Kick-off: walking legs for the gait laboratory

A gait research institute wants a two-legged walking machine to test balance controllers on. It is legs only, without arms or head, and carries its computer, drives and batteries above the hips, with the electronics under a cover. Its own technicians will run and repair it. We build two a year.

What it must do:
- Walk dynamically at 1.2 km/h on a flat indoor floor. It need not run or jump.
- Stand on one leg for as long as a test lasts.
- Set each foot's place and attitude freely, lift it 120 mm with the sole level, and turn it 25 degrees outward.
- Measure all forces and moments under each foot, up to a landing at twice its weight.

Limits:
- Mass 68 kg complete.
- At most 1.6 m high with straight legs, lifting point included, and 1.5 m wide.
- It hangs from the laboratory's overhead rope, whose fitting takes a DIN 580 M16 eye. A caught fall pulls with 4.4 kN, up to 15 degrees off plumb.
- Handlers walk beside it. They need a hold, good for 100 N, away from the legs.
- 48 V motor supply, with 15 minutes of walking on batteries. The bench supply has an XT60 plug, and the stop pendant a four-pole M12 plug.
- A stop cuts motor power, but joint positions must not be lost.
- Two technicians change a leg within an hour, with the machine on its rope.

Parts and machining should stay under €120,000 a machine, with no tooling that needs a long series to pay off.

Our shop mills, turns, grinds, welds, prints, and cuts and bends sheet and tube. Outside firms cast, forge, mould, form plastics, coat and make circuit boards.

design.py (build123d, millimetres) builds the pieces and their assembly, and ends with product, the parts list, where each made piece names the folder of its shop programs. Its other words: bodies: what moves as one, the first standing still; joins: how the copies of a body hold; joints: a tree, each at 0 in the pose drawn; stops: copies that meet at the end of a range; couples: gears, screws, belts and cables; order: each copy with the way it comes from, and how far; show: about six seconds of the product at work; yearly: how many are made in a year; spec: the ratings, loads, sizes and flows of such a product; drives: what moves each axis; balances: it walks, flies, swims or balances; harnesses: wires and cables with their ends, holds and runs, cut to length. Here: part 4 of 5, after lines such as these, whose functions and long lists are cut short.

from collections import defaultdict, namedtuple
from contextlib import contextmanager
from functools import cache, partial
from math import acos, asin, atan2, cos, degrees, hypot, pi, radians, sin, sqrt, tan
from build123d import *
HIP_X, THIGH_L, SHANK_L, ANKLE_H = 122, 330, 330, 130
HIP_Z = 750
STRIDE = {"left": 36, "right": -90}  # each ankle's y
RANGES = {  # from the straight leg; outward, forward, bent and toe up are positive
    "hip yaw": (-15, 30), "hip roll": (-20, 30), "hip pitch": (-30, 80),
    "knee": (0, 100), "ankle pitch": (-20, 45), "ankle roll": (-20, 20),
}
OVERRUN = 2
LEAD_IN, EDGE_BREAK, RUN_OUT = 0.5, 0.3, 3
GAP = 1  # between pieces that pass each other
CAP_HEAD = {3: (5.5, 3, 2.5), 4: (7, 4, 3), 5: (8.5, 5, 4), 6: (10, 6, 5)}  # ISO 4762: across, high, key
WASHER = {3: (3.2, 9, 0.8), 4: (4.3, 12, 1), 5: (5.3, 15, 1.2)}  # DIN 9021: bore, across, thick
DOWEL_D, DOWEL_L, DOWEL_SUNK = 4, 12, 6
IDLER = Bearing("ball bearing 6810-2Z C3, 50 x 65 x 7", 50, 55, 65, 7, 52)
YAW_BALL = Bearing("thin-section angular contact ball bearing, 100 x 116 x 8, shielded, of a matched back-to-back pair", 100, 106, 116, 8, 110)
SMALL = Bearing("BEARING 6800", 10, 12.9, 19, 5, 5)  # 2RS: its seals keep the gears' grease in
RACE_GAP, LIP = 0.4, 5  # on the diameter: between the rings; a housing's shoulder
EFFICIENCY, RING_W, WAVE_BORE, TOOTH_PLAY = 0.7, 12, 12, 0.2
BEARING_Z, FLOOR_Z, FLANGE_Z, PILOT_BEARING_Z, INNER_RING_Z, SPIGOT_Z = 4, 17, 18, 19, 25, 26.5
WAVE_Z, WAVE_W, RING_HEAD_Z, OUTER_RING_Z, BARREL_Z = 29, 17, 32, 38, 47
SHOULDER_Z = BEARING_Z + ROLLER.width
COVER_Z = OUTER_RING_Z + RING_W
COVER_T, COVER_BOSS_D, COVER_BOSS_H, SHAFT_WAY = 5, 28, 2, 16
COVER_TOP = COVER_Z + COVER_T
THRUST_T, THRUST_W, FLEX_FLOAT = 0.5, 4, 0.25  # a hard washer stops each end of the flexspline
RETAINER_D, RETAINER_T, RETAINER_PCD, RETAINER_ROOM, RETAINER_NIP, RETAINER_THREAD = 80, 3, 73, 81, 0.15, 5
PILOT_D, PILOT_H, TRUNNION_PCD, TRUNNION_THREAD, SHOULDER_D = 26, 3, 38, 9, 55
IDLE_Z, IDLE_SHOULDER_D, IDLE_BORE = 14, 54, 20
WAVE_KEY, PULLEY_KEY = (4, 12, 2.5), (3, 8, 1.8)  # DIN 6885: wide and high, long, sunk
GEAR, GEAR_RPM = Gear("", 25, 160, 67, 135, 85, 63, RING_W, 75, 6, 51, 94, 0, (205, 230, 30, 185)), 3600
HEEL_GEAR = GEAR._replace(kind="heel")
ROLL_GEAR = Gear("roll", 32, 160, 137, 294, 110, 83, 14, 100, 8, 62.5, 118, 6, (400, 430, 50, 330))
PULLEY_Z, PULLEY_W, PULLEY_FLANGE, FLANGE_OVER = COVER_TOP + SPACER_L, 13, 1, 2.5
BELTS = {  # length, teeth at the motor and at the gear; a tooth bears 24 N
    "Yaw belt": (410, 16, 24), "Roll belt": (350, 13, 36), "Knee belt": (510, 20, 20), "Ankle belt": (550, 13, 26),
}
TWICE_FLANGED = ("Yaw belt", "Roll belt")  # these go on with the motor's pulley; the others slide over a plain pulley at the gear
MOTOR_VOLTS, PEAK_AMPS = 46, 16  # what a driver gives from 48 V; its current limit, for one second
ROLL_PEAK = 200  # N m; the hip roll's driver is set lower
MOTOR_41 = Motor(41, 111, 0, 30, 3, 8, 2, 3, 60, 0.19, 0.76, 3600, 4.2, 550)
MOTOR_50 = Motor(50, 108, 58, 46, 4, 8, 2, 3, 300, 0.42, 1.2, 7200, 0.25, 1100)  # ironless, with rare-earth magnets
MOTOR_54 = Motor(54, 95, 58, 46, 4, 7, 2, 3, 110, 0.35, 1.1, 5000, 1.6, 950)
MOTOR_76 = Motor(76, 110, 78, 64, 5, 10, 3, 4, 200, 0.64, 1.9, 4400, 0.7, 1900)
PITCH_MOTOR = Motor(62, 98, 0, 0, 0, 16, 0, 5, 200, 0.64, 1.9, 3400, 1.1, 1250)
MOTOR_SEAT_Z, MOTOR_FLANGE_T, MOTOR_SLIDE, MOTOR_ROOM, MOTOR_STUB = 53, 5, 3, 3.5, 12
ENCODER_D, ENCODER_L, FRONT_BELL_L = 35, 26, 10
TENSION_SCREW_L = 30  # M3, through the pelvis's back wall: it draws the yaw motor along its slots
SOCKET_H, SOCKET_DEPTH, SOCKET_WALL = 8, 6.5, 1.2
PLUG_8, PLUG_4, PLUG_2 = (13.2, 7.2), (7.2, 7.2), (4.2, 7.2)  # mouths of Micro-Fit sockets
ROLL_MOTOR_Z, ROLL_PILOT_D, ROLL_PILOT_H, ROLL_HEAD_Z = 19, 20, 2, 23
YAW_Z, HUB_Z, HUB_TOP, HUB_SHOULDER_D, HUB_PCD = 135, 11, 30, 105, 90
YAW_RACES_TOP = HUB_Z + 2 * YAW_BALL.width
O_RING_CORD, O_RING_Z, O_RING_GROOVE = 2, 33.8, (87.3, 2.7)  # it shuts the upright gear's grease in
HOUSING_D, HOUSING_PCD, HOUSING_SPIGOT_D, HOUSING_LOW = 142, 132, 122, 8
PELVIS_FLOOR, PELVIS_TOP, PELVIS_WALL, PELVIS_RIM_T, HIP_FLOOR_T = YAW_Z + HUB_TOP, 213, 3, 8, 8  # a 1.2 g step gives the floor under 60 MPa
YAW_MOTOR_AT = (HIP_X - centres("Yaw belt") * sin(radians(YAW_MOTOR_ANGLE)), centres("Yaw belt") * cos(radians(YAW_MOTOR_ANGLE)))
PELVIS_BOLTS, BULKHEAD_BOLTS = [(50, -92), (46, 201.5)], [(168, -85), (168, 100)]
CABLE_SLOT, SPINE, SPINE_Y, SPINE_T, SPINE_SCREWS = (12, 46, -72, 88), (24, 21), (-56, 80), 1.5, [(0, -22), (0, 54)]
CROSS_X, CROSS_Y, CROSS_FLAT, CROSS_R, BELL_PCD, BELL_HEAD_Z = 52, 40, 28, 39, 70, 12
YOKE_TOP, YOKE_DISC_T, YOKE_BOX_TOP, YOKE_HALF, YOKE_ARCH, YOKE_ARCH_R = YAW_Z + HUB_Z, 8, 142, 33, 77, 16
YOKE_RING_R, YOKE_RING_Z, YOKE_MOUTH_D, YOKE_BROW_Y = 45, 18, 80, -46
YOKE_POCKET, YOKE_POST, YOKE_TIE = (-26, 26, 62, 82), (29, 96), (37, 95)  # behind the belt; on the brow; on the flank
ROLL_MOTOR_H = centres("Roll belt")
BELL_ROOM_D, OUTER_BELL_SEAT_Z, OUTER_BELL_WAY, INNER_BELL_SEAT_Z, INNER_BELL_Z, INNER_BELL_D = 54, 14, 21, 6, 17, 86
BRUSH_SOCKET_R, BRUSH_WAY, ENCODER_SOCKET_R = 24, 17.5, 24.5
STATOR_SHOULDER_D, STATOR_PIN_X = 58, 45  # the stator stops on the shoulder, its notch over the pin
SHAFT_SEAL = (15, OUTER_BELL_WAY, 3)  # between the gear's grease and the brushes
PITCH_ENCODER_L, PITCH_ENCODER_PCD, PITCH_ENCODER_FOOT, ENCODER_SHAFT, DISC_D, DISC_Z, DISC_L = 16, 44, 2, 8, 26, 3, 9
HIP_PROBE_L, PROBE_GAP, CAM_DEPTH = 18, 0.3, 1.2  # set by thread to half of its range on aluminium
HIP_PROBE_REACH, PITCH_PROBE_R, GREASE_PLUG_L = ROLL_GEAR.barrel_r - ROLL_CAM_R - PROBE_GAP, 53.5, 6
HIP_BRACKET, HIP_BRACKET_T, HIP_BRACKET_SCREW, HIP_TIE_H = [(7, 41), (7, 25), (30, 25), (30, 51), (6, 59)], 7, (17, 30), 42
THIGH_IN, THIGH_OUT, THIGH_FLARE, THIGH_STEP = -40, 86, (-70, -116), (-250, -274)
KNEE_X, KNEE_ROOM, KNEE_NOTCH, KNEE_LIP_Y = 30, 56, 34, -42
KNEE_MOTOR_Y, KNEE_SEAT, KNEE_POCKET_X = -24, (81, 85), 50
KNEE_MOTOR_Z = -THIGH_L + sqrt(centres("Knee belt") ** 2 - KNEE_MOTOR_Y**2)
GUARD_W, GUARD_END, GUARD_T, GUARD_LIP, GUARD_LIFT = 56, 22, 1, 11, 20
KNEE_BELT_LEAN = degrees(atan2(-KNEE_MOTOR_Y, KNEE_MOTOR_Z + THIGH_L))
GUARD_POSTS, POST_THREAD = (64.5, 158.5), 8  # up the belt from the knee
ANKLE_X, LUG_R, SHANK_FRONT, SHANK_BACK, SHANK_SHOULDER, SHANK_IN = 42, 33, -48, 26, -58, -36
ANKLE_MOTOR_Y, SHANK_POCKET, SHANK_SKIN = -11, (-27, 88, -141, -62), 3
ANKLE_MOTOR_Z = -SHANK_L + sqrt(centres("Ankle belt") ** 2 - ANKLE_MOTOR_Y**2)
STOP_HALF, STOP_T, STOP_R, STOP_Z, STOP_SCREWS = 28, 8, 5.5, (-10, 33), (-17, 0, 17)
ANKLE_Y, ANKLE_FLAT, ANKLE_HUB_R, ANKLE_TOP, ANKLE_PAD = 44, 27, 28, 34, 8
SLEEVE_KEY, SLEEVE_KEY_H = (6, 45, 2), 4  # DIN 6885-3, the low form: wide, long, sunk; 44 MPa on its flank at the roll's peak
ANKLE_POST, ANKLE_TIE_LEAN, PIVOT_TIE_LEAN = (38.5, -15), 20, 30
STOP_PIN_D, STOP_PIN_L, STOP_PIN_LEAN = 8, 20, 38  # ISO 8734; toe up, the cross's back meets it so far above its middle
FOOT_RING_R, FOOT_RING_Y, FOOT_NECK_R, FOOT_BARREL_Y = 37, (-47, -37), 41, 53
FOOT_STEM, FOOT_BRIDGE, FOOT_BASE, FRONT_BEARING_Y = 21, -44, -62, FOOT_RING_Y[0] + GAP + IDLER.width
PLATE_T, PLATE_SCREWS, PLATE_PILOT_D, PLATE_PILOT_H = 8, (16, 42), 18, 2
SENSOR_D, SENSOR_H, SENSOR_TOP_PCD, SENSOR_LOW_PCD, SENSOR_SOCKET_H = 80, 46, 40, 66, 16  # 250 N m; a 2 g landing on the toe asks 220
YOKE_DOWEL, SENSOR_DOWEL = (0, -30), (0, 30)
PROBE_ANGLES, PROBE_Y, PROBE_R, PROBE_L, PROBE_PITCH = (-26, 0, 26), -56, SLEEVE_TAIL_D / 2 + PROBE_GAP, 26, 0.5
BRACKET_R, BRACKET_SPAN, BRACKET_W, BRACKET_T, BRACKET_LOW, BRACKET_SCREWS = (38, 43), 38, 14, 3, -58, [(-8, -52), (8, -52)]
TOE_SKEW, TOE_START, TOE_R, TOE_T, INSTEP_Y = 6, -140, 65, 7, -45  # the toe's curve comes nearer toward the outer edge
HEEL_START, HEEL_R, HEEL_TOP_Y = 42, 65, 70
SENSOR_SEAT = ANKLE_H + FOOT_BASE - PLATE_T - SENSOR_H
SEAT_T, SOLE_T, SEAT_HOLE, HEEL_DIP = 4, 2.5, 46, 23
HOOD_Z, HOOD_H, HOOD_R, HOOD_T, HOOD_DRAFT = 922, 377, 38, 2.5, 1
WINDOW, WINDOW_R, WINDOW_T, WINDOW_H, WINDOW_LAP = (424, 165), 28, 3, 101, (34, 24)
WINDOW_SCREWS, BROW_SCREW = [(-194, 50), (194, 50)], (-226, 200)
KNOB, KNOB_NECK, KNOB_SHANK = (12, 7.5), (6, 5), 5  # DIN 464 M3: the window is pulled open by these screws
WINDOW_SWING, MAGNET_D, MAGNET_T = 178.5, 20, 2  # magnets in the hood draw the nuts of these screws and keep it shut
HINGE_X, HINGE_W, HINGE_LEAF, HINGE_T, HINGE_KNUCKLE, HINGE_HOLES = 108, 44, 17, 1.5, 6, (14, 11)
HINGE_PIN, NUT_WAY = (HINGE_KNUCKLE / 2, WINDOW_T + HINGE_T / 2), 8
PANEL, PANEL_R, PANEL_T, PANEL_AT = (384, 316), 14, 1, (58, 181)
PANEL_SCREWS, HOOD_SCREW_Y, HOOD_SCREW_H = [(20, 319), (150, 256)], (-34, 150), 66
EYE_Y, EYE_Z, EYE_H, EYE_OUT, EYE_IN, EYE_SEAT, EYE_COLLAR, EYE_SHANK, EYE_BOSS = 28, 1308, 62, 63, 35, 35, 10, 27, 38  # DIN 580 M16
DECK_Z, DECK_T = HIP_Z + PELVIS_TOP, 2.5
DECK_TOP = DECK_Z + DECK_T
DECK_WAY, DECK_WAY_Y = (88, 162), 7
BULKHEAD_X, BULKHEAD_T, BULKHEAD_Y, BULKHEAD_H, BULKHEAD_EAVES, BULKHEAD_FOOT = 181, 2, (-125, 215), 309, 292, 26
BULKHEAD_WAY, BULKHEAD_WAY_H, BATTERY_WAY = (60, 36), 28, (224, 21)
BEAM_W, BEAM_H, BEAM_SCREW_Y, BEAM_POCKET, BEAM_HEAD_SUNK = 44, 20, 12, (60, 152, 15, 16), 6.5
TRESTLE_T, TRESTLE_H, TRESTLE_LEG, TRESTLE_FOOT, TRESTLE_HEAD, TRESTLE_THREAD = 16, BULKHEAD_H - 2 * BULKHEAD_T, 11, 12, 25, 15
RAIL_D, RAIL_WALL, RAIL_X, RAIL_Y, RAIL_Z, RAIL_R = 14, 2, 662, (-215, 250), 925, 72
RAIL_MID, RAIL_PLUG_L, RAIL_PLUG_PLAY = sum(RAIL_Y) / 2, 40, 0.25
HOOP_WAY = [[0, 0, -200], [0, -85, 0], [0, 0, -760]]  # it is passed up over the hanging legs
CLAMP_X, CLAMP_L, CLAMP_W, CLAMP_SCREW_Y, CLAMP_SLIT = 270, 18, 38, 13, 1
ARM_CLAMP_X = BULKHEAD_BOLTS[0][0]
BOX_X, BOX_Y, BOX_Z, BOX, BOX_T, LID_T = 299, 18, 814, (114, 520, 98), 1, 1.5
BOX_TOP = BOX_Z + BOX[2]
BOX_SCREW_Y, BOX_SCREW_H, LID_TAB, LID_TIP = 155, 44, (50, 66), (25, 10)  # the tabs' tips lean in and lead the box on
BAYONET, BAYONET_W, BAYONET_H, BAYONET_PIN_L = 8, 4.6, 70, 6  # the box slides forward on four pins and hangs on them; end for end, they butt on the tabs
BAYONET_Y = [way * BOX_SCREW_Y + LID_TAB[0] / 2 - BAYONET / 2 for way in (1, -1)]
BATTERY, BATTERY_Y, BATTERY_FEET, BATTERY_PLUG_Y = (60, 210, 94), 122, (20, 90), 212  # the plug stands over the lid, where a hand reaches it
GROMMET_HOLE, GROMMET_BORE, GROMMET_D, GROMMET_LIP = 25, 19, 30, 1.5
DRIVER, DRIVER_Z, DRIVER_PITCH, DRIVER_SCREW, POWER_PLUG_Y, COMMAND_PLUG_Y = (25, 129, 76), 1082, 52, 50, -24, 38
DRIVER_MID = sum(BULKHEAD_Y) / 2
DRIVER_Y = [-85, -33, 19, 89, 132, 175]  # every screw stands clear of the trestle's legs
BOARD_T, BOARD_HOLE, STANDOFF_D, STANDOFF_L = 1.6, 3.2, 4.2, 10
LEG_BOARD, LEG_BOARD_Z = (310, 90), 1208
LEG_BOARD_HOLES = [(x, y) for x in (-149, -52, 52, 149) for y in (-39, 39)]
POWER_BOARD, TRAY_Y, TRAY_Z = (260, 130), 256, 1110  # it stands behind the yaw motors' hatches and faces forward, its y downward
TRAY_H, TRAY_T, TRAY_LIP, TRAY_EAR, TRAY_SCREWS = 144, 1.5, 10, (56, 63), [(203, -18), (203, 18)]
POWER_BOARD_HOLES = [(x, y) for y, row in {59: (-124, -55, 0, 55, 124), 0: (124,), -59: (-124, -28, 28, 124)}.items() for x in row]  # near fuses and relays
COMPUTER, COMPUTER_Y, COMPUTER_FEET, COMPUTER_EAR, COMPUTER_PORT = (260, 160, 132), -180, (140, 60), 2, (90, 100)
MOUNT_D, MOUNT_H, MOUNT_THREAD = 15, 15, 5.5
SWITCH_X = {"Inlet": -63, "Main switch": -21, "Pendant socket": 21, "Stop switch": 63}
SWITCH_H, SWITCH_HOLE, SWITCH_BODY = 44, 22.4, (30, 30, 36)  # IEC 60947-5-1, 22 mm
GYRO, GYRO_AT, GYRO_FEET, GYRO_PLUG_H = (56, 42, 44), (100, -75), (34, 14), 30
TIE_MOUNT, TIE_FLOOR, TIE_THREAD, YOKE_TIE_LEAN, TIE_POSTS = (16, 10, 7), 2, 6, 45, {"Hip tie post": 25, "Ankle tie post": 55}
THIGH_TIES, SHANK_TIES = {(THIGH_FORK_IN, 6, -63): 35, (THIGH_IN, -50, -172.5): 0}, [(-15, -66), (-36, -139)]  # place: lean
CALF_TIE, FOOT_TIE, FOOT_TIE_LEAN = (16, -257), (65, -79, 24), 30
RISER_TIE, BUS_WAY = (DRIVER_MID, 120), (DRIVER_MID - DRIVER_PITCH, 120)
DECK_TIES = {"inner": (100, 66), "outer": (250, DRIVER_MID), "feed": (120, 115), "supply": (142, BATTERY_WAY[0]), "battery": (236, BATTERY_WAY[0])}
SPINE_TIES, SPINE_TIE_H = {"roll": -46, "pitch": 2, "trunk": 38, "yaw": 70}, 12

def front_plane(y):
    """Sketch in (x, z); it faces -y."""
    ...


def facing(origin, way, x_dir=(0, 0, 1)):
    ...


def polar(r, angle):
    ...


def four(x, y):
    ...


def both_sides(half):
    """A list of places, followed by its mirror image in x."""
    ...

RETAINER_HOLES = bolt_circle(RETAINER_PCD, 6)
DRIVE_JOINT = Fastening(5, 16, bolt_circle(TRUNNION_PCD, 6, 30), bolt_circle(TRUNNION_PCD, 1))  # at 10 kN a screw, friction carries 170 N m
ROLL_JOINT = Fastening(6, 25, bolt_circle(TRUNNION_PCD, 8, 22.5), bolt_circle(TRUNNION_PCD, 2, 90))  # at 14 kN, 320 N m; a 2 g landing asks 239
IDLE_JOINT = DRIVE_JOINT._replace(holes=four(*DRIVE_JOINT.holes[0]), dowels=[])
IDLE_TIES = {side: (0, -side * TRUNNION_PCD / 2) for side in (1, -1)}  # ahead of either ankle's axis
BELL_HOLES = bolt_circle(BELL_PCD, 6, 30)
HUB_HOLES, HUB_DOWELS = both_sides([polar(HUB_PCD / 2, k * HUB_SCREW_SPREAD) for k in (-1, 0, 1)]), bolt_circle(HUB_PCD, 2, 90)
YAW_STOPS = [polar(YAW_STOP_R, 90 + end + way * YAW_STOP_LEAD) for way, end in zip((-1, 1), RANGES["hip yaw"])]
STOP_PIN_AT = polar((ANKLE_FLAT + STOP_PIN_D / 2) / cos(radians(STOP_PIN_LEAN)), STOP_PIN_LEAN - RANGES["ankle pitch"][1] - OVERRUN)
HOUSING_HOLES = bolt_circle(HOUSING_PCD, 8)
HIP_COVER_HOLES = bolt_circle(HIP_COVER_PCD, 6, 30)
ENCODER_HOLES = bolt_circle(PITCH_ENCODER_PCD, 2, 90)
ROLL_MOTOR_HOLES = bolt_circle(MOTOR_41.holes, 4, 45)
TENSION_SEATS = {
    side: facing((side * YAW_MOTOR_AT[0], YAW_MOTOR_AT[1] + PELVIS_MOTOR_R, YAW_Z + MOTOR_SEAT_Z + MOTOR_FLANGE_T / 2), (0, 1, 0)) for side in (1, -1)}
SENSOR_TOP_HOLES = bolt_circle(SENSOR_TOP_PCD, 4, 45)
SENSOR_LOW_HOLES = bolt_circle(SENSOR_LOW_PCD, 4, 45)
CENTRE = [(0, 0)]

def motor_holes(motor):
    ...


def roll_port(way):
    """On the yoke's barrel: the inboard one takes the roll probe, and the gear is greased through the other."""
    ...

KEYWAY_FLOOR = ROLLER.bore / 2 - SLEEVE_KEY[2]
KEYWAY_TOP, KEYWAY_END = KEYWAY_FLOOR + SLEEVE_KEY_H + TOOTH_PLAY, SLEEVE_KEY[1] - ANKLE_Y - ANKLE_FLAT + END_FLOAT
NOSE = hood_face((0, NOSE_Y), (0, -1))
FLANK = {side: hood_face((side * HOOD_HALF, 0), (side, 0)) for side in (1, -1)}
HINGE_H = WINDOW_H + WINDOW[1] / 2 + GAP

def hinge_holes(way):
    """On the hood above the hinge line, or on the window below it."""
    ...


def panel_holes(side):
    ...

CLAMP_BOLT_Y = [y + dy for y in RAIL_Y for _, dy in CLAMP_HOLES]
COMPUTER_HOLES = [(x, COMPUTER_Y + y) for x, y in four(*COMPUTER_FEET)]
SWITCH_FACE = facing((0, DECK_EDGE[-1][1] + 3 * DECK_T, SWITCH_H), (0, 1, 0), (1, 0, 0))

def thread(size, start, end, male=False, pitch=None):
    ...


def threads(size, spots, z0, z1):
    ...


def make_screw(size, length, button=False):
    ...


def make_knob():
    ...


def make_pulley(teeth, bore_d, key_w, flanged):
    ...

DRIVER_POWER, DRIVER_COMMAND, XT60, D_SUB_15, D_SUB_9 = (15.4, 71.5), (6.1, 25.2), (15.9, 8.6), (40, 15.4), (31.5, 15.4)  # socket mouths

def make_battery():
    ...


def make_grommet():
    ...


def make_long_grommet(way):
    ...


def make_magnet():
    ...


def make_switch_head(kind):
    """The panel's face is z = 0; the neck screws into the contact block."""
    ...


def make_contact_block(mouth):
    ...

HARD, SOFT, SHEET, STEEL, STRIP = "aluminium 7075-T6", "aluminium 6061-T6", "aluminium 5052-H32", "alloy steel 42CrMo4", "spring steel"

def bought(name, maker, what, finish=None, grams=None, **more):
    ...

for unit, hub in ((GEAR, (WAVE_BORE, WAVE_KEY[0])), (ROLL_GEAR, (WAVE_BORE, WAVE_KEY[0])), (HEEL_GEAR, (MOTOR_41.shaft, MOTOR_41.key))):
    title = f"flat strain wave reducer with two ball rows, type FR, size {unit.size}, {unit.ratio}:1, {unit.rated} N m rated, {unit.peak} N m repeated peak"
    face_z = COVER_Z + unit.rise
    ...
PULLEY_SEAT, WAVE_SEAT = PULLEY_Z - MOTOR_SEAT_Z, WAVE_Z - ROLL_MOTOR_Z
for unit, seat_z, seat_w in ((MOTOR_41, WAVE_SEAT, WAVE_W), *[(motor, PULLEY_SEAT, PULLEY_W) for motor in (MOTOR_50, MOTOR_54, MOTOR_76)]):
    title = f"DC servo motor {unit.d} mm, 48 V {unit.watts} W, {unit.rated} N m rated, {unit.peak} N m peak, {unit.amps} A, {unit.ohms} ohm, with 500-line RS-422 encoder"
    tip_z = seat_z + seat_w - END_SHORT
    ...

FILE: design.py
bought("Battery", make_battery, "NiCd battery pack 24 V 3 Ah, 20 C cells, cased, with 20 A fuse, thermal cut-out and XT60 socket", "dark grey plastic", 1800,
       threads=threads(4, four(*BATTERY_FEET), 0, POST_THREAD))
bought("Grommet", make_grommet, f"push-in rubber grommet for a {GROMMET_HOLE} mm hole", "black rubber", 3, material="rubber")
for kind, sizes in (("Deck", DECK_WAY), ("Bulkhead", BULKHEAD_WAY)):
    bought(f"{kind} grommet", partial(make_long_grommet, sizes), "rubber grommet strip, cut for a {} x {} mm opening".format(*sizes), "black rubber", material="rubber")
bought("Magnet", make_magnet, f"MAGNET {MAGNET_D}x{MAGNET_T}")
bought("Window knob", make_knob, f"knurled thumb screw DIN 464 M3 x {KNOB_SHANK}", "zinc steel", 3.5, threads=[thread(3, (0, 0, 0), (0, 0, -KNOB_SHANK), True)])
for kind, title, colour, sizes in (
        ("Stop switch", "emergency stop button 22 mm, latching, 1 NC, 60 V 3 A", "#c0281e plastic", PLUG_2),
        ("Main switch", "battery isolator switch 22 mm, 60 V DC 50 A", "black plastic", XT60),
        ("Inlet", "panel socket 22 mm for charger or bench supply, 2 shrouded poles, 60 V 30 A", "black plastic", XT60),
        ("Pendant socket", "panel socket M12, 4 poles, in a 22 mm adapter", "black plastic", PLUG_4)):
    bought(f"{kind} head", partial(make_switch_head, kind), title, colour, 25, threads=[thread(22, (0, 0, 0), (0, 0, -2 * LIP), True, 1)])
    bought(f"{kind} block", partial(make_contact_block, sizes), title, "dark grey plastic", 25, threads=[thread(22, (0, 0, 0), (0, 0, -2 * LIP), False, 1)])


# ================================================================ assembly: copies, bodies and their order
PLACES, BODIES = defaultdict(list), defaultdict(list, body=[])
JOINS, JOINTS, STOPS, COUPLES, DRIVES, ORDER = [], [], [], [], [], []
UNITS, MOTORS = {}, {}  # what the harnesses end on or are tied to, as copy and place; each axis's motor
OPEN_GROUPS = [ORDER]
FLIP = Rot(180, 0, 0)


def up(z):
    return Pos(0, 0, z)


def frame(origin, way, x_dir=(0, 0, 1)):
    return facing(origin, way, x_dir).location


WAVE_KEY_SEAT = frame((WAVE_BORE / 2 - WAVE_KEY[2], 0, WAVE_Z + WAVE_W / 2), (1, 0, 0))
PULLEY_KEY_SEAT = frame((SMALL.bore / 2 - PULLEY_KEY[2], 0, PULLEY_Z + PULLEY_W / 2), (1, 0, 0))


def point(place, *at):
    return [round(v, 4) for v in (place * Pos(*(at or (0, 0, 0)))).position]


def heading(place, *way):
    return [round(v, 6) for v in (place * Pos(*(way or (0, 0, 1)))).position - place.position]


def fit(piece, body, place):
    PLACES[piece].append(place)
    BODIES[body].append(f"{piece}-{len(PLACES[piece])}")
    return BODIES[body][-1]


def step(copies, place, travel=60):
    """The copies come in along the z of place, from above."""
    OPEN_GROUPS[-1].append({"put": list(copies), "from": heading(place), "travel": travel} if OPEN_GROUPS[-1] else {"put": list(copies)})
    return copies


def put(piece, body, place, travel=60, way=None):
    return step([fit(piece, body, place)], way or place, travel)[0]


def put_each(piece, body, place, spots, travel=60):
    return step([fit(piece, body, place * Pos(*spot)) for spot in spots], place, travel)


def screws(size, length, body, place, spots=CENTRE, button=False, travel=None):
    piece = f"{'Button screw' if button else 'Screw'} M{size}x{length}"
    bought(piece, partial(make_screw, size, length, button), f"{'ISO7380' if button else 'ISO4762'} M{size}x{length}", "zinc steel")
    return put_each(piece, body, place, spots, travel or length + 30)


def nuts(size, place, spots, body="body", kind="Nut"):
    """Behind the face that place lies on."""
    return put_each(f"{kind} M{size}", body, place * FLIP, [(x, -y) for x, y in spots], 20)


def join(how, host, *copies):
    JOINS.extend([copy, host, how] for copy in copies)


@contextmanager
def group(name, place=None, travel=None, path=None):
    """What is built aside and then comes in as one, straight or along a path."""
    OPEN_GROUPS.append([])
    yield
    steps = OPEN_GROUPS.pop()
    OPEN_GROUPS[-1].append({"group": name, "steps": steps})
    if path:
        OPEN_GROUPS[-1].append({"put": [f"@{name}"], "path": path})
    else:
        step([f"@{name}"], place, travel)


def bearing(kind, shaft_body, housing_body, place, way=None):
    """Gives the inner and the outer ring."""
    return step([fit(f"{kind} bearing inner", shaft_body, place), fit(f"{kind} bearing outer", housing_body, place)], way or place)


def hinge(name, on, moves, place, **more):
    JOINTS.append({"name": name, "type": "hinge", "on": on, "moves": moves, "at": point(place), "axis": heading(place), **more})


def end_screw(size, body, place):
    put(f"Large washer M{size}", body, place, 20)
    screws(size, 10 if size == 5 else 8, body, place * up(WASHER[size][2]), button=True)


def list_drive(axis, motor, copies, gear=GEAR, belt_ratio=1):
    """Each driver's current limit is set to the peak, and its top speed to what the gear bears."""
    ratio, MOTORS[axis] = gear.ratio * belt_ratio, motor
    peak = min(motor.peak, PEAK_AMPS * motor.torque_constant)
    DRIVES.append({
        "joint": axis, "by": copies, "rated": min(gear.rated, int(motor.rated * ratio * EFFICIENCY)),
        "peak": min(gear.peak, ROLL_PEAK, int(peak * ratio * EFFICIENCY)), "speed": int(6 * min(motor.rpm / ratio, GEAR_RPM / gear.ratio)), "brake": False,
    })


def roller_bearing(stage, inner, outer):
    """The locating bearing of a gear stage, in the housing's frame; gives its inner ring."""
    put("Bearing spacer", inner, stage)
    rings = bearing("Roller", inner, outer, stage * up(BEARING_Z))
    put("Bearing retainer", outer, stage * up(SHOULDER_Z))
    screws(3, 8, outer, stage * up(SHOULDER_Z + RETAINER_T), RETAINER_HOLES, button=True, travel=60)
    return rings[0]


def fasten(joint, body, stage, travel=None):
    screws(joint.screw, joint.length, body, stage * up(joint.length - TRUNNION_THREAD), joint.holes, travel=travel)


def trunnions(stage, idle, inner, outer, cross, housing=None, gear=GEAR):
    """Hangs a cross or lug in its fork; housing is the fork's frame where the pose parts it from stage. Gives the drive trunnion."""
    joint, dowel = (ROLL_JOINT, "Hard dowel") if gear == ROLL_GEAR else (DRIVE_JOINT, "Dowel")
    join("press", cross, *put_each(dowel, inner, stage * up(-DOWEL_SUNK), joint.dowels))
    race = roller_bearing(housing or stage, inner, outer)
    driven = put(gear.piece("drive trunnion"), inner, stage, 70)
    join("press", driven, race)
    fasten(joint, inner, stage, 70)
    with group(f"{inner} idler", idle, 30):
        trunnion = put("Idle trunnion", inner, idle)
        join("press", trunnion, bearing("Idler", inner, outer, idle * up(BEARING_Z), idle * FLIP)[0])
    fasten(IDLE_JOINT, inner, idle)
    return driven


def thrust_washer(gear):
    return "Roll thrust washer" if gear == ROLL_GEAR else "Thrust washer"


def gear_set(axis, stage, inner, carrier, gear=GEAR):
    """Inner ring, thrust washer and flexspline."""
    washer, floor = ("Yaw thrust washer", INNER_RING_Z) if axis.endswith("yaw") else (thrust_washer(gear), SPIGOT_Z + gear.lift)
    put(gear.piece("inner gear ring"), inner, stage)
    screws(4, 14, inner, stage * up(RING_HEAD_Z + gear.lift), gear.ring_holes)
    join("glue", carrier, put(washer, inner, stage * up(floor)))
    put(gear.piece("flexspline"), inner, stage)


def couple(axis, wave, output, ratio):
    """The flexspline turns against the wave generator; the outer ring, with its two more teeth, turns with it."""
    COUPLES.append({"follows": f"{axis} input", "drive": axis, "ratio": ratio, "between": [wave, last(output)], "unit": True})


def gear_cover(axis, stage, outer, gear, piece=None, holes=None):
    """Nothing in it is tight: it is slid on by hand, and turned until the outer ring is felt to mesh."""
    face, inward = stage * up(gear.rise), stage * FLIP
    with group(f"{axis} cover", stage, 60):
        cover = put(piece or gear.piece("gear cover"), outer, stage)
        put(gear.piece("outer gear ring"), outer, stage, way=inward)
        screws(4, 12, outer, face * up(COVER_TOP), gear.ring_holes)
        join("glue", cover, put(thrust_washer(gear), outer, face * up(COVER_Z - THRUST_T), way=inward))
    screws(4, 16, outer, face * up(COVER_TOP), holes or gear.cover_holes)


def pulley(piece, body, place, *sizes):
    bought(piece, partial(make_pulley, *sizes), "timing pulley T5, {} teeth, bore {} with {} mm keyway".format(*sizes), "aluminium", material=SOFT)
    return put(piece, body, place)


def belt_stage(axis, stage, inner, outer, carrier, sense, belt, motor, motor_at, slots=0, gear=GEAR):
    """Gear, input shaft, cover, motor, pulleys and belt. stage is one frame, or the driven link's and the housing's where they differ."""
    turning, stage = stage if isinstance(stage, tuple) else (stage, stage)
    rotor, spindle, (_, small, large) = f"{axis} input", f"{axis} motor", BELTS[belt]
    near, far = stage * up(gear.lift), stage * up(gear.rise)
    gear_set(axis, turning, inner, carrier, gear)
    with group(f"{axis} shaft", stage, 60):  # both bearings are pressed on at the bench, by their inner rings
        shaft = put(gear.piece("input shaft"), rotor, stage)
        join("press", shaft, put("Wave key", rotor, near * WAVE_KEY_SEAT, 15))
        wave = put(gear.piece("wave generator"), rotor, stage)
        put("Shaft spacer", rotor, far * up(WAVE_Z + WAVE_W))
        join("press", shaft, bearing("Shaft", rotor, outer, far * up(COVER_Z))[0])
        join("press", shaft, bearing("Shaft", rotor, inner, near * up(PILOT_BEARING_Z), stage * FLIP)[0])
    couple(axis, wave, gear.piece("flexspline"), -sense * gear.ratio)
    gear_cover(axis, stage, outer, gear)
    put("Shaft spacer", rotor, far * up(PULLEY_Z) * FLIP, way=stage)
    join("press", shaft, put("Pulley key", rotor, far * PULLEY_KEY_SEAT, 15))
    driven = pulley(f"Gear pulley {large}", rotor, far * up(PULLEY_Z), large, SMALL.bore, PULLEY_KEY[0], belt in TWICE_FLANGED)
    end_screw(4, rotor, far * up(PULLEY_Z + PULLEY_W))
    seat = far * Pos(*motor_at, MOTOR_SEAT_Z) * Rot(0, 0, slots)
    unit = step([fit(f"Motor {motor.d}", outer, seat), fit(f"Motor {motor.d} rotor", spindle, seat)], seat, 180)
    screws(motor.screw, 12 if motor.screw == 4 else 16, outer, seat * up(MOTOR_FLANGE_T), motor_holes(motor), button=motor == MOTOR_54)  # low heads under the yaw belt
    driver = pulley(f"Motor {motor.d} pulley", spindle, seat * up(PULLEY_SEAT), small, motor.shaft, motor.key, True)
    end_screw(motor.end, spindle, seat * up(PULLEY_SEAT + PULLEY_W))
    band = fit(belt, outer, far * up(PULLEY_Z + PULLEY_W / 2) * Rot(0, 0, degrees(atan2(motor_at[1], motor_at[0]))))
    OPEN_GROUPS[-1].append({"put": [band], "in_place": "wound"})  # an endless belt, slid on and drawn tight by the motor's slots
    hinge(rotor, outer, rotor, near * up(WAVE_Z))
    hinge(spindle, outer, spindle, seat)
    COUPLES.append({"follows": spindle, "drive": rotor, "between": [driver, driven], "belt": band})
    list_drive(axis, motor, unit, gear, large / small)
    UNITS[axis] = unit[0], seat * up(-motor.length - ENCODER_L) * FLIP


def last(piece):
    return f"{piece}-{len(PLACES[piece])}"


def tie_mount(name, body, place, sheet=0):
    """On sheet, a nut that is slid in behind takes the screw."""
    UNITS[name] = put("Tie mount", body, place, 20), place * up(TIE_MOUNT[2])
    if sheet:
        put("Nut M3", body, place * up(-sheet) * FLIP, 20, place * Rot(0, 90, 0))
    screws(3, 8, body, place * up(TIE_FLOOR), button=True, travel=20)


def tie_post(name, body, post, place, lean):
    put(post, body, place, 20)
    tie_mount(name, body, place * up(TIE_POSTS[post]) * Rot(0, 0, lean))


def leg_angles(ankle_y, lift=0):
    """Hip pitch, knee and ankle pitch that put a level foot's ankle at that y and lift."""
    drop = HIP_Z - ANKLE_H - lift
    reach, lean = hypot(ankle_y, drop), degrees(atan2(-ankle_y, drop))
    at_hip = degrees(acos((THIGH_L**2 + reach**2 - SHANK_L**2) / (2 * THIGH_L * reach)))
    at_ankle = degrees(acos((SHANK_L**2 + reach**2 - THIGH_L**2) / (2 * SHANK_L * reach)))
    return {"hip pitch": lean + at_hip, "knee": at_hip + at_ankle, "ankle pitch": at_ankle - lean}


class Leg:
    """One leg's frames in the pose, and the steps that build it."""

    def __init__(self, name, side):
        self.name, self.side, self.hand = name, side, name.capitalize()
        self.yoke, self.cross, self.thigh, self.shank, self.ankle, self.foot = (
            f"{name} {link}" for link in ("hip yoke", "hip cross", "thigh", "shank", "ankle cross", "foot"))
        pose = leg_angles(STRIDE[name])
        self.at_hip = Pos(side * HIP_X, 0, HIP_Z)
        self.at_thigh = self.at_hip * Rot(-pose["hip pitch"], 0, 0)
        self.at_shank = self.at_thigh * up(-THIGH_L) * Rot(pose["knee"], 0, 0)
        self.at_ankle = Pos(side * HIP_X, STRIDE[name], ANKLE_H)
        links = ["body", self.yoke, self.cross, self.thigh, self.shank, self.ankle, self.foot]
        places = [self.at_hip] * 3 + [self.at_shank] + [self.at_ankle] * 2
        axes = [(0, 0, side), (0, -side, 0), (-1, 0, 0), (1, 0, 0), (-1, 0, 0), (0, -side, 0)]
        for (axis, ends), on, moves, place, way in zip(RANGES.items(), links, links[1:], places, axes):
            hinge(f"{name} {axis}", on, moves, Plane(place.position, z_dir=way).location, range=[round(end - pose.get(axis, 0), 1) for end in ends])

    def across(self, link, x, y=0, z=0, x_dir=(0, 0, 1)):
        """A frame on a link's flank that faces outboard, or inboard for a negative x."""
        return link * frame((self.side * x, y, z), (self.side * x, 0, 0), x_dir)

    def hip_probe(self, axis, body, seat):
        place = seat * up(-HIP_PROBE_REACH)
        UNITS[f"{self.name} {axis} probe"] = put("Hip probe", body, place, 30), place * up(HIP_PROBE_L)

    def build_yaw_bearings(self):
        stage = self.at_hip * up(YAW_Z)
        yoke = put("Hip yoke", self.yoke, self.at_hip)
        join("press", yoke, *put_each("Dowel", self.yoke, self.at_hip * up(YOKE_TOP - DOWEL_SUNK), HUB_DOWELS, 20))
        with group(f"{self.name} yaw bearings", stage, 40):
            self.hub = put("Yaw hub", self.yoke, stage)
            put("Hub shim", self.yoke, stage * up(YAW_RACES_TOP), way=FLIP)
            join("press", self.hub, *[bearing("Yaw", self.yoke, "body", stage * up(HUB_Z + k * YAW_BALL.width), FLIP)[0] for k in (1, 0)])
            put("Yaw housing", "body", stage, way=FLIP)
            self.yaw_stops = screws(6, 10, "body", stage * up(HOUSING_LOW) * FLIP, [(self.side * x, -y) for x, y in YAW_STOPS])
        screws(5, 16, self.yoke, self.at_hip * up(YOKE_TOP - YOKE_DISC_T) * FLIP, HUB_HOLES)

    def build_yaw_drive(self):
        stage = self.at_hip * up(YAW_Z)
        put("Yaw shim", "body", stage * up(YAW_RACES_TOP))
        with group(f"{self.name} yaw barrel", stage, 70):
            put("Yaw barrel", "body", stage)
            put("Yaw O-ring", "body", stage * up(O_RING_Z), 20, FLIP)
        screws(5, 25, "body", stage * up(HUB_TOP + COVER_T), HOUSING_HOLES)
        motor_at = (self.side * (YAW_MOTOR_AT[0] - HIP_X), YAW_MOTOR_AT[1])
        belt_stage(f"{self.name} hip yaw", stage, self.yoke, "body", self.hub, self.side, "Yaw belt", MOTOR_54, motor_at, slots=90)
        screws(3, TENSION_SCREW_L, "body", up(HIP_Z) * TENSION_SEATS[self.side].location)

    def build_hip_roll(self):
        rear, front = (self.at_hip * frame((0, way * CROSS_Y, 0), (0, way, 0), (self.side, 0, 0)) for way in (1, -1))
        with group(self.cross, FLIP, 130):
            cross = put("Hip cross", self.cross, self.at_hip * Rot(0, 90 - 90 * self.side, 0))
            join("press", cross, put("Dowel", self.cross, rear * Pos(STATOR_PIN_X, 0, -DOWEL_L), 20))
        trunnion = trunnions(rear, front, self.cross, self.yoke, cross, gear=ROLL_GEAR)
        belt_stage(f"{self.name} hip roll", rear, self.cross, self.yoke, trunnion, -self.side,
                   "Roll belt", MOTOR_50, (0, -self.side * ROLL_MOTOR_H), slots=90, gear=ROLL_GEAR)
        self.hip_probe("hip roll", self.yoke, self.at_hip * roll_port(-self.side).location)
        put("Grease plug", self.yoke, self.at_hip * roll_port(self.side).location, 20)
        brow = self.at_hip * front_plane(YOKE_BROW_Y).location * Pos(-self.side * YOKE_POST[0], YOKE_POST[1])
        tie_post(f"{self.name} yoke motor", self.yoke, "Hip tie post", brow, self.side * YOKE_TIE_LEAN)
        tie_mount(f"{self.name} yoke probe", self.yoke, self.across(self.at_hip, -YOKE_HALF, *YOKE_TIE))

    def build_hip_pitch(self):
        """The armature enters from the gear's side, commutator first, with the brushes held back."""
        axis = f"{self.name} hip pitch"
        rotor = f"{axis} input"
        outer, inner = (self.across(self.at_hip, way * CROSS_X, x_dir=(0, -1, 0)) for way in (1, -1))
        centre, lid = outer * up(-CROSS_X), self.across(self.at_thigh, CROSS_X, x_dir=(0, -1, 0))
        put(f"{self.hand} thigh", self.thigh, self.at_thigh, 140, self.at_thigh * FLIP)
        stator = put("Pitch stator", self.cross, centre, 130, inner)
        join("glue", last("Hip cross"), stator)
        with group(f"{axis} armature", outer, 200):
            shaft = put("Pitch shaft", rotor, centre)
            armature = put("Pitch armature", rotor, centre, 130, inner)
            join("press", shaft, armature, bearing("Armature", rotor, self.cross, outer * up(OUTER_BELL_SEAT_Z))[0])
            join("press", shaft, bearing("Shaft", rotor, self.cross, inner * up(INNER_BELL_SEAT_Z))[0])
        put("Hip bearing spacer", self.cross, outer)
        big = bearing("Hip roller", self.cross, self.thigh, outer * up(BEARING_Z))
        put("Pitch shim", self.thigh, outer * up(SHOULDER_Z))
        with group(f"{axis} outer bell", outer, 60):
            bell = put("Outer bell", self.cross, outer)
            seal = put("Shaft seal", self.cross, outer * up(SPIGOT_Z - LEAD_IN - SHAFT_SEAL[2]), 20)
        screws(4, 20, self.cross, outer * up(BELL_HEAD_Z), BELL_HOLES, travel=60)
        join("press", bell, big[0], seal)
        with group(f"{axis} inner bell", inner, 50):
            bell = put("Inner bell", self.cross, inner)
            big = bearing("Hip idler", self.cross, self.thigh, inner * up(BEARING_Z), outer)
        screws(4, 20, self.cross, inner * up(BELL_HEAD_Z), BELL_HOLES)
        face = inner * up(INNER_BELL_Z)
        code_disc, encoder = step([fit("Encoder disc", rotor, face * up(DISC_Z)), fit("Pitch encoder", self.cross, face)], face, 30)
        screws(3, 8, self.cross, face * up(PITCH_ENCODER_FOOT), ENCODER_HOLES, button=True)
        join("press", bell, big[0])
        join("press", shaft, code_disc)  # the set screw in the kit's hub holds it
        join("press", shaft, put("Wave key", rotor, outer * WAVE_KEY_SEAT, 15))
        gear_set(axis, outer, self.cross, last("Outer bell"))
        wave = put("Wave generator", rotor, outer)
        end_screw(PITCH_MOTOR.end, rotor, outer * up(WAVE_Z + WAVE_W))
        gear_cover(axis, lid, self.thigh, GEAR, "Pitch cover", HIP_COVER_HOLES)
        couple(axis, wave, "Outer gear ring", -self.side * (GEAR.ratio + 1))
        hinge(rotor, self.cross, rotor, centre)
        list_drive(axis, PITCH_MOTOR, [stator, armature])
        UNITS[axis] = stator, face * Pos(BRUSH_SOCKET_R, 0)
        UNITS[f"{axis} encoder"] = encoder, face * Pos(-ENCODER_SOCKET_R, 0, SOCKET_H)

    def build_hip_bracket(self):
        seat = self.across(self.at_hip, -CROSS_X - INNER_BELL_Z, x_dir=(0, -self.side, 0))
        face = seat * up(HIP_BRACKET_T)
        put("Hip bracket", self.cross, seat)
        screws(3, 12, self.cross, face, both_sides([HIP_BRACKET_SCREW]))
        self.hip_probe("hip pitch", self.cross, face * Pos(0, PITCH_PROBE_R))
        for name, way in (("motor", self.side), ("sensors", -self.side)):
            tie_mount(f"{self.name} cross {name}", self.cross, face * Pos(way * BRUSH_SOCKET_R, HIP_TIE_H) * Rot(0, 0, 90))

    def build_knee(self):
        outer, inner = (self.across(self.at_shank, way * KNEE_X) for way in (1, -1))
        shank = put(f"{self.hand} shank", self.shank, self.at_shank, 110, self.at_shank * FLIP)
        barrel = self.across(self.at_thigh, KNEE_X, z=-THIGH_L)
        trunnion = trunnions(outer, inner, self.shank, self.thigh, shank, barrel)
        seat = self.at_shank * front_plane(SHANK_FRONT + STOP_T).location
        put("Knee stop", self.shank, seat)
        screws(5, 12, self.shank, seat * up(STOP_T - CAP_HEAD[5][1]), [(x, 0) for x in STOP_SCREWS])
        belt_stage(f"{self.name} knee", (outer, barrel), self.shank, self.thigh, trunnion, self.side,
                   "Knee belt", MOTOR_76, (KNEE_MOTOR_Z + THIGH_L, -self.side * KNEE_MOTOR_Y))
        flank = self.across(self.at_thigh, THIGH_OUT, z=-THIGH_L) * Rot(0, 0, self.side * KNEE_BELT_LEAN)
        outside, posts = flank * up(GUARD_LIFT + GUARD_T), [(x, 0) for x in GUARD_POSTS]
        put_each("Cover post", self.thigh, flank, posts)
        put("Belt cover", self.thigh, outside * FLIP, way=flank)
        screws(4, 8, self.thigh, outside, posts, button=True)
        for k, (spot, lean) in enumerate(THIGH_TIES.items()):
            tie_mount(f"{self.thigh} {k + 1}", self.thigh, self.across(self.at_thigh, *spot) * Rot(0, 0, self.side * lean))

    def build_ankle_roll(self):
        axis = f"{self.name} ankle roll"
        rotor, stage = f"{axis} input", self.at_ankle * frame((0, ANKLE_Y, 0), (0, 1, 0))
        front, seat = self.at_ankle * front_plane(FOOT_RING_Y[0]).location, stage * up(ROLL_MOTOR_Z)
        yoke = put("Foot yoke", self.foot, self.at_ankle)
        join("press", yoke, put("Dowel", self.foot, self.at_ankle * Pos(*YOKE_DOWEL, FOOT_BASE + DOWEL_SUNK) * FLIP, 20))
        cross = put("Ankle cross", self.ankle, self.at_ankle, 100)
        race = roller_bearing(stage, self.ankle, self.foot)
        with group(f"{axis} sleeve", stage, 160):
            sleeve = put("Ankle sleeve", self.ankle, stage)
            unit = step([fit("Motor 41", self.ankle, seat), fit("Motor 41 rotor", rotor, seat)], front, 160)
            screws(3, 8, self.ankle, stage * up(ROLL_HEAD_Z), ROLL_MOTOR_HOLES)
        join("press", sleeve, race)
        put("Sleeve key", self.ankle, stage * frame((KEYWAY_FLOOR, 0, KEYWAY_END - SLEEVE_KEY[1] / 2), (1, 0, 0)), 90, front)
        race_seat = self.at_ankle * front_plane(FRONT_BEARING_Y).location
        put("Sleeve spacer", self.ankle, self.at_ankle * front_plane(-ANKLE_FLAT).location)
        bearing("Idler", self.ankle, self.foot, race_seat)
        put("Sleeve nut", self.ankle, race_seat * up(IDLER.width))
        gear_set(axis, stage, self.ankle, sleeve, HEEL_GEAR)
        wave = put("Heel wave generator", rotor, stage)
        end_screw(MOTOR_41.end, rotor, stage * up(WAVE_Z + WAVE_W))
        gear_cover(axis, stage, self.foot, HEEL_GEAR, "Heel cover")
        put("Probe bracket", self.foot, front)
        screws(3, 8, self.foot, front * up(BRACKET_T), BRACKET_SCREWS)
        for k, angle in enumerate(PROBE_ANGLES):
            place = front * frame((*polar(PROBE_R, angle - 90), FOOT_RING_Y[0] - PROBE_Y), (*polar(1, angle - 90), 0), (*polar(1, angle), 0))
            UNITS[f"{self.name} probe {k + 1}"] = put("Probe", self.foot, place, 30), place * up(PROBE_L)
        cheek = self.at_ankle * front_plane(-ANKLE_FLAT).location * Pos(-self.side * ANKLE_POST[0], ANKLE_POST[1])
        tie_post(f"{self.name} ankle", self.ankle, "Ankle tie post", cheek, self.side * ANKLE_TIE_LEAN)
        couple(axis, wave, "Heel outer gear ring", -self.side * (HEEL_GEAR.ratio + 1))
        hinge(rotor, self.ankle, rotor, seat)
        list_drive(axis, MOTOR_41, unit, HEEL_GEAR)
        UNITS[axis] = unit[0], seat * up(-MOTOR_41.length) * FLIP

    def build_ankle_pitch(self):
        outer, inner = (self.across(self.at_ankle, way * ANKLE_X) for way in (1, -1))
        with group(f"{self.name} ankle", self.at_shank * FLIP, 120):
            self.build_ankle_roll()
        barrel = self.across(self.at_shank, ANKLE_X, z=-SHANK_L)
        trunnion = trunnions(outer, inner, self.ankle, self.shank, last("Ankle cross"), barrel)
        ear = self.across(self.at_shank * up(-SHANK_L), -ANKLE_X - IDLE_Z, *STOP_PIN_AT)
        join("press", last(f"{self.hand} shank"), put("Stop pin", self.shank, ear * up(-STOP_PIN_L), 30))
        belt_stage(f"{self.name} ankle pitch", (outer, barrel), self.ankle, self.shank, trunnion, -self.side,
                   "Ankle belt", MOTOR_50, (ANKLE_MOTOR_Z + SHANK_L, -self.side * ANKLE_MOTOR_Y))
        tie_mount(f"{self.name} ankle pivot", self.ankle, inner * Pos(*IDLE_TIES[self.side], IDLE_Z) * Rot(0, 0, self.side * PIVOT_TIE_LEAN))
        for k, spot in enumerate(SHANK_TIES):
            tie_mount(f"{self.shank} {k + 1}", self.shank, self.across(self.at_shank, SHANK_IN, *spot))
        tie_mount(f"{self.name} calf", self.shank, self.at_shank * frame((self.side * CALF_TIE[0], SHANK_BACK, CALF_TIE[1]), (0, 1, 0), (self.side, 0, 0)))

    def build_foot(self):
        floor, plate = self.at_ankle * up(-ANKLE_H), self.at_ankle * up(FOOT_BASE - PLATE_T)
        with group(f"{self.name} force sensor", FLIP, 30):
            sensor = put("Force sensor", self.foot, floor * up(SENSOR_SEAT))
            join("press", sensor, put("Dowel", self.foot, plate * Pos(*SENSOR_DOWEL, -DOWEL_SUNK), 20))
            join("press", sensor, put("Dowel", self.foot, floor * Pos(*SENSOR_DOWEL, SENSOR_SEAT + DOWEL_SUNK) * FLIP, 20))
            put("Sensor plate", self.foot, plate)
            screws(5, 10, self.foot, plate * up(PLATE_T - CAP_HEAD[5][1] - EDGE_BREAK), SENSOR_TOP_HOLES)
        screws(5, 16, self.foot, plate * FLIP, four(*PLATE_SCREWS), travel=70)
        with group(f"{self.name} sole", FLIP, 50):
            foot = put(f"{self.hand} foot", self.foot, floor)
            join("glue", foot, put("Toe pad", self.foot, floor * Rot(0, 0, self.side * TOE_SKEW) * Pos(0, TOE_START) * Rot(0, 0, 180), 30, FLIP))
            join("glue", foot, put("Heel pad", self.foot, floor * Pos(0, HEEL_START), 30, FLIP))
            tie_mount(self.foot, self.foot, floor * Pos(self.side * FOOT_TIE[0], *FOOT_TIE[1:]) * Rot(0, 0, self.side * FOOT_TIE_LEAN))
        screws(5, 12, self.foot, floor * up(SENSOR_SEAT - SEAT_T) * FLIP, SENSOR_LOW_HOLES)
        UNITS[f"{self.name} force"] = sensor, floor * frame((0, GAP - SENSOR_D / 2 - SOCKET_H, SENSOR_SEAT + SENSOR_SOCKET_H), (0, -1, 0), (1, 0, 0))

    def build(self):
        with group(f"{self.name} leg", FLIP, 120):
            self.build_yaw_bearings()
            self.build_hip_roll()
            self.build_hip_pitch()
            self.build_hip_bracket()
            self.build_knee()
            self.build_ankle_pitch()
            self.build_foot()
        self.build_yaw_drive()
        self.list_stops()

    def list_stops(self):
        yoke, thigh, pose = last("Hip yoke"), last(f"{self.hand} thigh"), leg_angles(STRIDE[self.name])
        for axis, way, pair in (
                ("hip yaw", -1, [yoke, self.yaw_stops[0]]), ("hip yaw", 1, [yoke, self.yaw_stops[1]]), ("hip roll", 1, [thigh, yoke]),
                ("hip pitch", -1, [thigh, yoke]), ("knee", -1, [last("Knee stop"), thigh]), ("ankle pitch", 1, [last("Ankle cross"), last("Stop pin")])):
            STOPS.append({"joint": f"{self.name} {axis}", "at": round(RANGES[axis][way > 0] + way * OVERRUN - pose.get(axis, 0), 1), "between": pair})


def pressed(piece, host, place, spots):
    join("press", host, *put_each(piece, "body", place, spots, 20))


def build_spine():
    floor = up(HIP_Z + PELVIS_FLOOR)
    with group("cable spine", floor, 60):
        put("Cable spine", "body", floor)
        for leg in LEGS:
            for name, y in SPINE_TIES.items():
                tie_mount(f"{leg.name} spine {name}", "body", leg.across(floor, SPINE[0] / 2, y, SPINE_TIE_H), SPINE_T)
    screws(4, 10, "body", floor * up(SPINE_T), SPINE_SCREWS, button=True)
    nuts(4, floor * up(-PELVIS_WALL), SPINE_SCREWS)

def build_deck():
    top = up(DECK_TOP)
    with group("deck", top, 60):
        deck = put("Deck", "body", up(DECK_Z))
        for side, flank in FLANK.items():
            pressed("Clinch nut M4", deck, up(HOOD_Z) * flank.location * up(-HOOD_T - DECK_T) * FLIP, [(side * y, -HOOD_SCREW_H) for y in HOOD_SCREW_Y])
        pressed("Clinch nut M4", deck, Pos(*GYRO_AT, DECK_Z) * FLIP, four(*GYRO_FEET))
        join("snap", deck, *put_each("Grommet", "body", up(DECK_Z), both_sides([(BOX_X, BATTERY_PLUG_Y)]), 20))
        join("snap", deck, put("Deck grommet", "body", Pos(0, DECK_WAY_Y, DECK_Z), 20))
        put_each("Rubber mount", "body", top, COMPUTER_HOLES)
        screws(4, 8, "body", up(DECK_Z) * FLIP, [(x, -y) for x, y in COMPUTER_HOLES], button=True)
        for kind, x in SWITCH_X.items():
            face = up(DECK_Z) * SWITCH_FACE.location * Pos(x, 0)
            block = put(f"{kind} block", "body", face * up(-DECK_T), 20, face * FLIP)
            put(f"{kind} head", "body", face)
            UNITS[kind] = block, face * up(-DECK_T - SWITCH_BODY[2]) * FLIP
        for leg in LEGS:
            for name, (x, y) in DECK_TIES.items():
                tie_mount(f"{leg.name} deck {name}", "body", top * Pos(leg.side * x, y) * Rot(0, 0, 90 * (name == "feed")), DECK_T)
    screws(6, 10, "body", top, both_sides(PELVIS_BOLTS))


def build_rails():
    """The inner clamps hang the hoop from the bulkheads' arms; the outer ones hang the boxes from it."""
    inner, outer = ([Pos(*spot, RAIL_Z) for spot in both_sides([(x, y) for y in RAIL_Y])] for x in (ARM_CLAMP_X, CLAMP_X))
    middle, behind = Pos(0, RAIL_MID, RAIL_Z), frame((0, RAIL_MID, RAIL_Z), (0, 1, 0), (1, 0, 0))
    step([fit("Rail saddle", "body", place) for place in inner + outer], FLIP)
    with group("hoop", path=HOOP_WAY):
        front = put("Outrigger", "body", middle)
        plugs = put_each("Rail plug", "body", behind, both_sides([(RAIL_X, 0)]))
        for half in (front, put("Outrigger", "body", middle * Rot(0, 0, 180), way=behind)):
            join("glue", half, *plugs)
    step([fit("Tapped rail cap", "body", place * FLIP) for place in inner], FLIP)
    screws(5, 55, "body", up(DECK_TOP + BULKHEAD_T), both_sides([(ARM_CLAMP_X, y) for y in CLAMP_BOLT_Y]))
    step([fit("Rail cap", "body", place * FLIP) for place in outer], FLIP)
    for leg in LEGS:
        with group(f"{leg.name} box lid", FLIP, 40):
            lid = put("Box lid", "body", Pos(leg.side * BOX_X, BOX_Y, BOX_TOP) * Rot(0, 180, 0))
            pressed("Clinch nut M5", lid, Pos(leg.side * CLAMP_X, 0, BOX_TOP - LID_T) * FLIP, [(0, -y) for y in CLAMP_BOLT_Y])
            for way in (1, -1):
                tab = frame((leg.side * BOX_X + way * (BOX[0] / 2 - BOX_T - LID_T), BOX_Y, BOX_Z + BOX_SCREW_H), (-way, 0, 0), (0, 1, 0))
                pressed("Clinch nut M4", lid, tab, both_sides([(BOX_SCREW_Y, 0)]))
    screws(5, 60, "body", up(DECK_TOP), both_sides([(CLAMP_X, y) for y in CLAMP_BOLT_Y]))


def build_batteries():
    for leg in LEGS:
        floor = Pos(leg.side * BOX_X, BATTERY_Y, BOX_Z)
        with group(f"{leg.name} battery box", path=[[0, BAYONET, 0], [0, 0, -110]]):
            box = put("Battery box", "body", Pos(leg.side * BOX_X, BOX_Y, BOX_Z))
            for way in (1, -1):
                wall = frame((leg.side * BOX_X + way * BOX[0] / 2, BOX_Y, BOX_Z + BAYONET_H), (way, 0, 0), (0, 1, 0))
                pressed("Bayonet pin", box, wall * up(-BAYONET_PIN_L), [(y, 0) for y in BAYONET_Y])
            pack = put("Battery", "body", floor * up(BOX_T), 110)
            screws(4, 8, "body", floor * FLIP, four(*BATTERY_FEET), button=True)
        for way in (1, -1):
            wall = frame((leg.side * BOX_X + way * BOX[0] / 2, BOX_Y, BOX_Z + BOX_SCREW_H), (way, 0, 0), (0, 1, 0))
            screws(4, 8, "body", wall, both_sides([(BOX_SCREW_Y, 0)]), button=True, travel=15)
        UNITS[f"{leg.name} battery"] = pack, floor * Pos(0, BATTERY_PLUG_Y - BATTERY_Y, BOX_T + BATTERY[2])


def build_electronics():
    gyro, back = Pos(*GYRO_AT, DECK_TOP), frame((0, TRAY_Y, TRAY_Z), (0, -1, 0), (-1, 0, 0))
    UNITS["gyro"] = put("Attitude sensor", "body", gyro), gyro * frame((-GYRO[0] / 2, 0, GYRO_PLUG_H), (-1, 0, 0), (0, 1, 0))
    screws(4, 8, "body", gyro * up(COMPUTER_EAR), four(*GYRO_FEET), button=True)
    for leg in LEGS:
        side = leg.side
        wall = frame((side * BULKHEAD_X, 0, 0), (side, 0, 0), (0, side, 0))
        board = wall * Pos(side * DRIVER_MID, LEG_BOARD_Z, -BULKHEAD_T)
        with group(f"{leg.name} bulkhead", up(0), 60):
            plate = put(f"{leg.hand} bulkhead", "body", frame((side * BULKHEAD_X, 0, DECK_TOP), (-side, 0, 0), (0, -side, 0)))
            pressed("Standoff", plate, board, LEG_BOARD_HOLES)
            for piece, (y, height) in (("Grommet", BUS_WAY), ("Grommet", BATTERY_WAY), ("Bulkhead grommet", (DRIVER_MID, BULKHEAD_WAY_H))):
                join("snap", plate, put(piece, "body", wall * Pos(side * y, DECK_TOP + height, DECK_T - BULKHEAD_T) * FLIP, 20))
            tie_mount(f"{leg.name} riser", "body", wall * Pos(side * RISER_TIE[0], DECK_TOP + RISER_TIE[1]) * Rot(0, 0, 90), BULKHEAD_T)
            spots = sorted((side * y, DRIVER_Z) for y in DRIVER_Y)
            for axis, driver, spot in zip(RANGES, put_each("Servo driver", "body", wall, spots), spots):
                UNITS[f"{leg.name} {axis} driver"] = driver, wall * Pos(*spot, DRIVER[2])
            screws(4, 8, "body", wall * up(-BULKHEAD_T) * FLIP, [(x, way * DRIVER_SCREW - z) for x, z in spots for way in (1, -1)], button=True)
            put("Leg board", "body", board * up(STANDOFF_L))
            screws(3, 6, "body", board * up(STANDOFF_L + BOARD_T), LEG_BOARD_HOLES, button=True)
        trestle = frame((side * BULKHEAD_BOLTS[0][0], 0, DECK_TOP + BULKHEAD_T), (1, 0, 0), (0, 1, 0))
        put("Trestle", "body", trestle, 18, wall * FLIP)
        screws(6, 25, "body", up(DECK_TOP + BULKHEAD_T + TRESTLE_FOOT), [(side * x, y) for x, y in BULKHEAD_BOLTS])
    walls = [frame((side * BULKHEAD_X, 0, TRAY_Z), (side, 0, 0), (0, 1, 0)) for side in FLANK]
    with group("board tray", back * FLIP, 100):
        tray = put("Board tray", "body", back)
        pressed("Standoff", tray, back, POWER_BOARD_HOLES)
        for wall in walls:
            pressed("Clinch nut M4", tray, wall * up(-BULKHEAD_T - TRAY_T) * FLIP, TRAY_SCREWS)
        put("Power board", "body", back * up(STANDOFF_L))
        screws(3, 6, "body", back * up(STANDOFF_L + BOARD_T), POWER_BOARD_HOLES, button=True)
    for wall in walls:
        screws(4, 8, "body", wall, TRAY_SCREWS, button=True)
    rack = Pos(0, COMPUTER_Y, DECK_TOP + MOUNT_H)
    UNITS["computer"] = put("Computer", "body", rack), rack * frame((0, COMPUTER[1] / 2, COMPUTER_PORT[1]), (0, 1, 0), (1, 0, 0))
    screws(4, 6, "body", rack * up(COMPUTER_EAR), four(*COMPUTER_FEET), button=True)
    beam = Pos(0, EYE_Y, DECK_TOP + BULKHEAD_H)
    put("Top beam", "body", beam)
    screws(6, 30, "body", beam * up(BEAM_H - BEAM_HEAD_SUNK), four(BULKHEAD_BOLTS[0][0], BEAM_SCREW_Y))
    put("Lifting eye", "body", Pos(0, EYE_Y, EYE_Z))


def build_hood():
    base = up(HOOD_Z)
    nose = base * NOSE.location
    with group("hood", base, 460):
        hood = put("Hood", "body", base)
        join("glue", hood, *put_each("Magnet", "body", nose * up(-HOOD_T) * FLIP, [(x, -y) for x, y in WINDOW_SCREWS], 20))
        with group("window", nose, 30):
            window = put("Window", "window", nose)
            for x in (-HINGE_X, HINGE_X):
                leaves = step([fit(f"Hinge {leaf} leaf", body, nose * Pos(x, HINGE_H)) for leaf, body in (("upper", "body"), ("lower", "window"))], nose)
            screws(3, 8, "window", nose * up(WINDOW_T + HINGE_T), hinge_holes(-1), button=True)
            nuts(3, nose, hinge_holes(-1), "window")
            put_each("Window knob", "window", nose * up(WINDOW_T), WINDOW_SCREWS, 20)
            nuts(3, nose, WINDOW_SCREWS, "window", "Thin nut")
        hinge("window", "body", "window", nose * frame((0, HINGE_H + HINGE_PIN[0], HINGE_PIN[1]), (-1, 0, 0)), range=[0, WINDOW_SWING], holds_by=leaves)
        screws(3, 8, "body", nose * up(HINGE_T), hinge_holes(1), button=True)
        nuts(3, nose * up(-HOOD_T), hinge_holes(1))
        for angle, pair in ((0, [window, hood]), (WINDOW_SWING, [leaves[1], last("Button screw M3x8")])):
            STOPS.append({"joint": "window", "at": angle, "between": pair})
        screws(3, 8, "body", nose, [BROW_SCREW], button=True)
        nuts(3, nose * up(-HOOD_T), [BROW_SCREW])
        for leg in LEGS:
            flank, spots = base * FLANK[leg.side].location, panel_holes(leg.side)[:len(PANEL_SCREWS)]
            put(f"{leg.hand} panel", "body", flank)
            screws(4, 10, "body", flank * up(PANEL_T), spots, button=True)
            nuts(4, flank * up(-HOOD_T), spots)
    for side, flank in FLANK.items():
        screws(4, 10, "body", base * flank.location * up(PANEL_T), panel_holes(side)[len(PANEL_SCREWS):], button=True)


LEGS = [Leg("left", 1), Leg("right", -1)]
put("Pelvis", "body", up(HIP_Z))
build_spine()
for each in LEGS:
    each.build()
build_deck()
build_electronics()
build_rails()
build_batteries()
build_hood()


# ================================================================ wiring
# Rails  +48V    two 24 V packs, each with its 20 A fuse, in series through the main switch, on 3.3 mm2; about 10 A in walking. The inlet, behind
#                a 15 A fuse, charges them in place, or with the main switch off runs the robot from a bench supply
#        DRIVE   +48V behind the power board's two 50 A DC relays; a 10 A fuse and a 1.5 mm2 pair for each of the twelve drivers. From 57.6 V
#                down to 56.8 a shunt regulator lays the 2.2 ohm brake resistor across it (1.5 kW, 20 W on average), as a bench supply takes nothing back
#        +12V    a converter module on the power board, behind a 2 A fuse, 3.3 A: computer 1.5 A, attitude sensor 0.15 A, each leg board 0.45 A
#        RELAY   a second module behind that fuse, 12 V 1.6 A: stop loop and relay coils 0.65 A
#        FOOT    +12V behind each leg board's 0.5 A resettable fuse: force sensor and probes
#        +5V     each leg board's converter, 1 A: counters, A/D and D/A converters, and the six drivers' logic and encoders
# Motors    each on a driver of its own (8 A; 16 A for a second, and its I2t limit guards the winding) by a screened cable with two
#           cores and two 9 A contacts a pole; two 5 A contacts bear the peaks of hip pitch (9.3 A) and ankle roll (6.2 A); no brakes
# Encoders  each by a screened cable of its own, with RS-422 pairs; both screens' drain wires have a pin at either end
# Drivers   take +5V, speed command, current LIMIT and enable from the leg board's J11 to J16, and repeat the encoder's pulses to its counters
# Sensors   the force sensor to the A/D converter and the three ankle probes to the inputs, by one cable to the leg board's J2;
#           the two hip probes by J2 to their counters' index inputs and the A/D converter; the attitude sensor to the computer's serial port
# Legs      each parts from the body at four plug pairs over the deck's cable way, no two alike
# Computer  a screened bus cable to each leg board's J3; supply, relays, DRIVE's voltage and the stop loop's state at the power board's J7.
#           It leaves the drives off while DRIVE reads over 56 V, as with packs on charge
# Stop      the button on the robot and that of the operator's pendant lie in series with all relay coils, which stay off until the pendant's
#           reset is pressed. A stop, the watchdog or a lost supply cuts DRIVE and lays a brake resistor across it: the motors brake the
#           legs as the robot sinks into its rope, and the encoders go on counting. Rope and pendant belong to the laboratory
CHANNELS = range(1, len(RANGES) + 1)
LOADS, PROBES = ["FX", "FY", "FZ", "MX", "MY", "MZ"], ["PROBE1", "PROBE2", "PROBE3"]
SENSOR_PINS = ["FOOT", "GND", *LOADS, *PROBES]
HOME_PINS = {axis: ["FOOT", "GND", f"HOME{n}"] for n, axis in zip(CHANNELS, RANGES) if axis in ("hip roll", "hip pitch")}
BUS_PINS = ["+12V", "GND", "SCK", "GND", "MOSI", "MISO", "GND", "SEL0", "SEL1", "SEL2", "STROBE", "ENABLE", *PROBES]
COMPUTER_PINS = ["+12V", "GND", "RUN", "SENSE", "CHARGED", "ARMED"]
GYRO_PINS = ["+12V", "GND", "TXP", "TXN", "RXP", "RXN", "GND"]
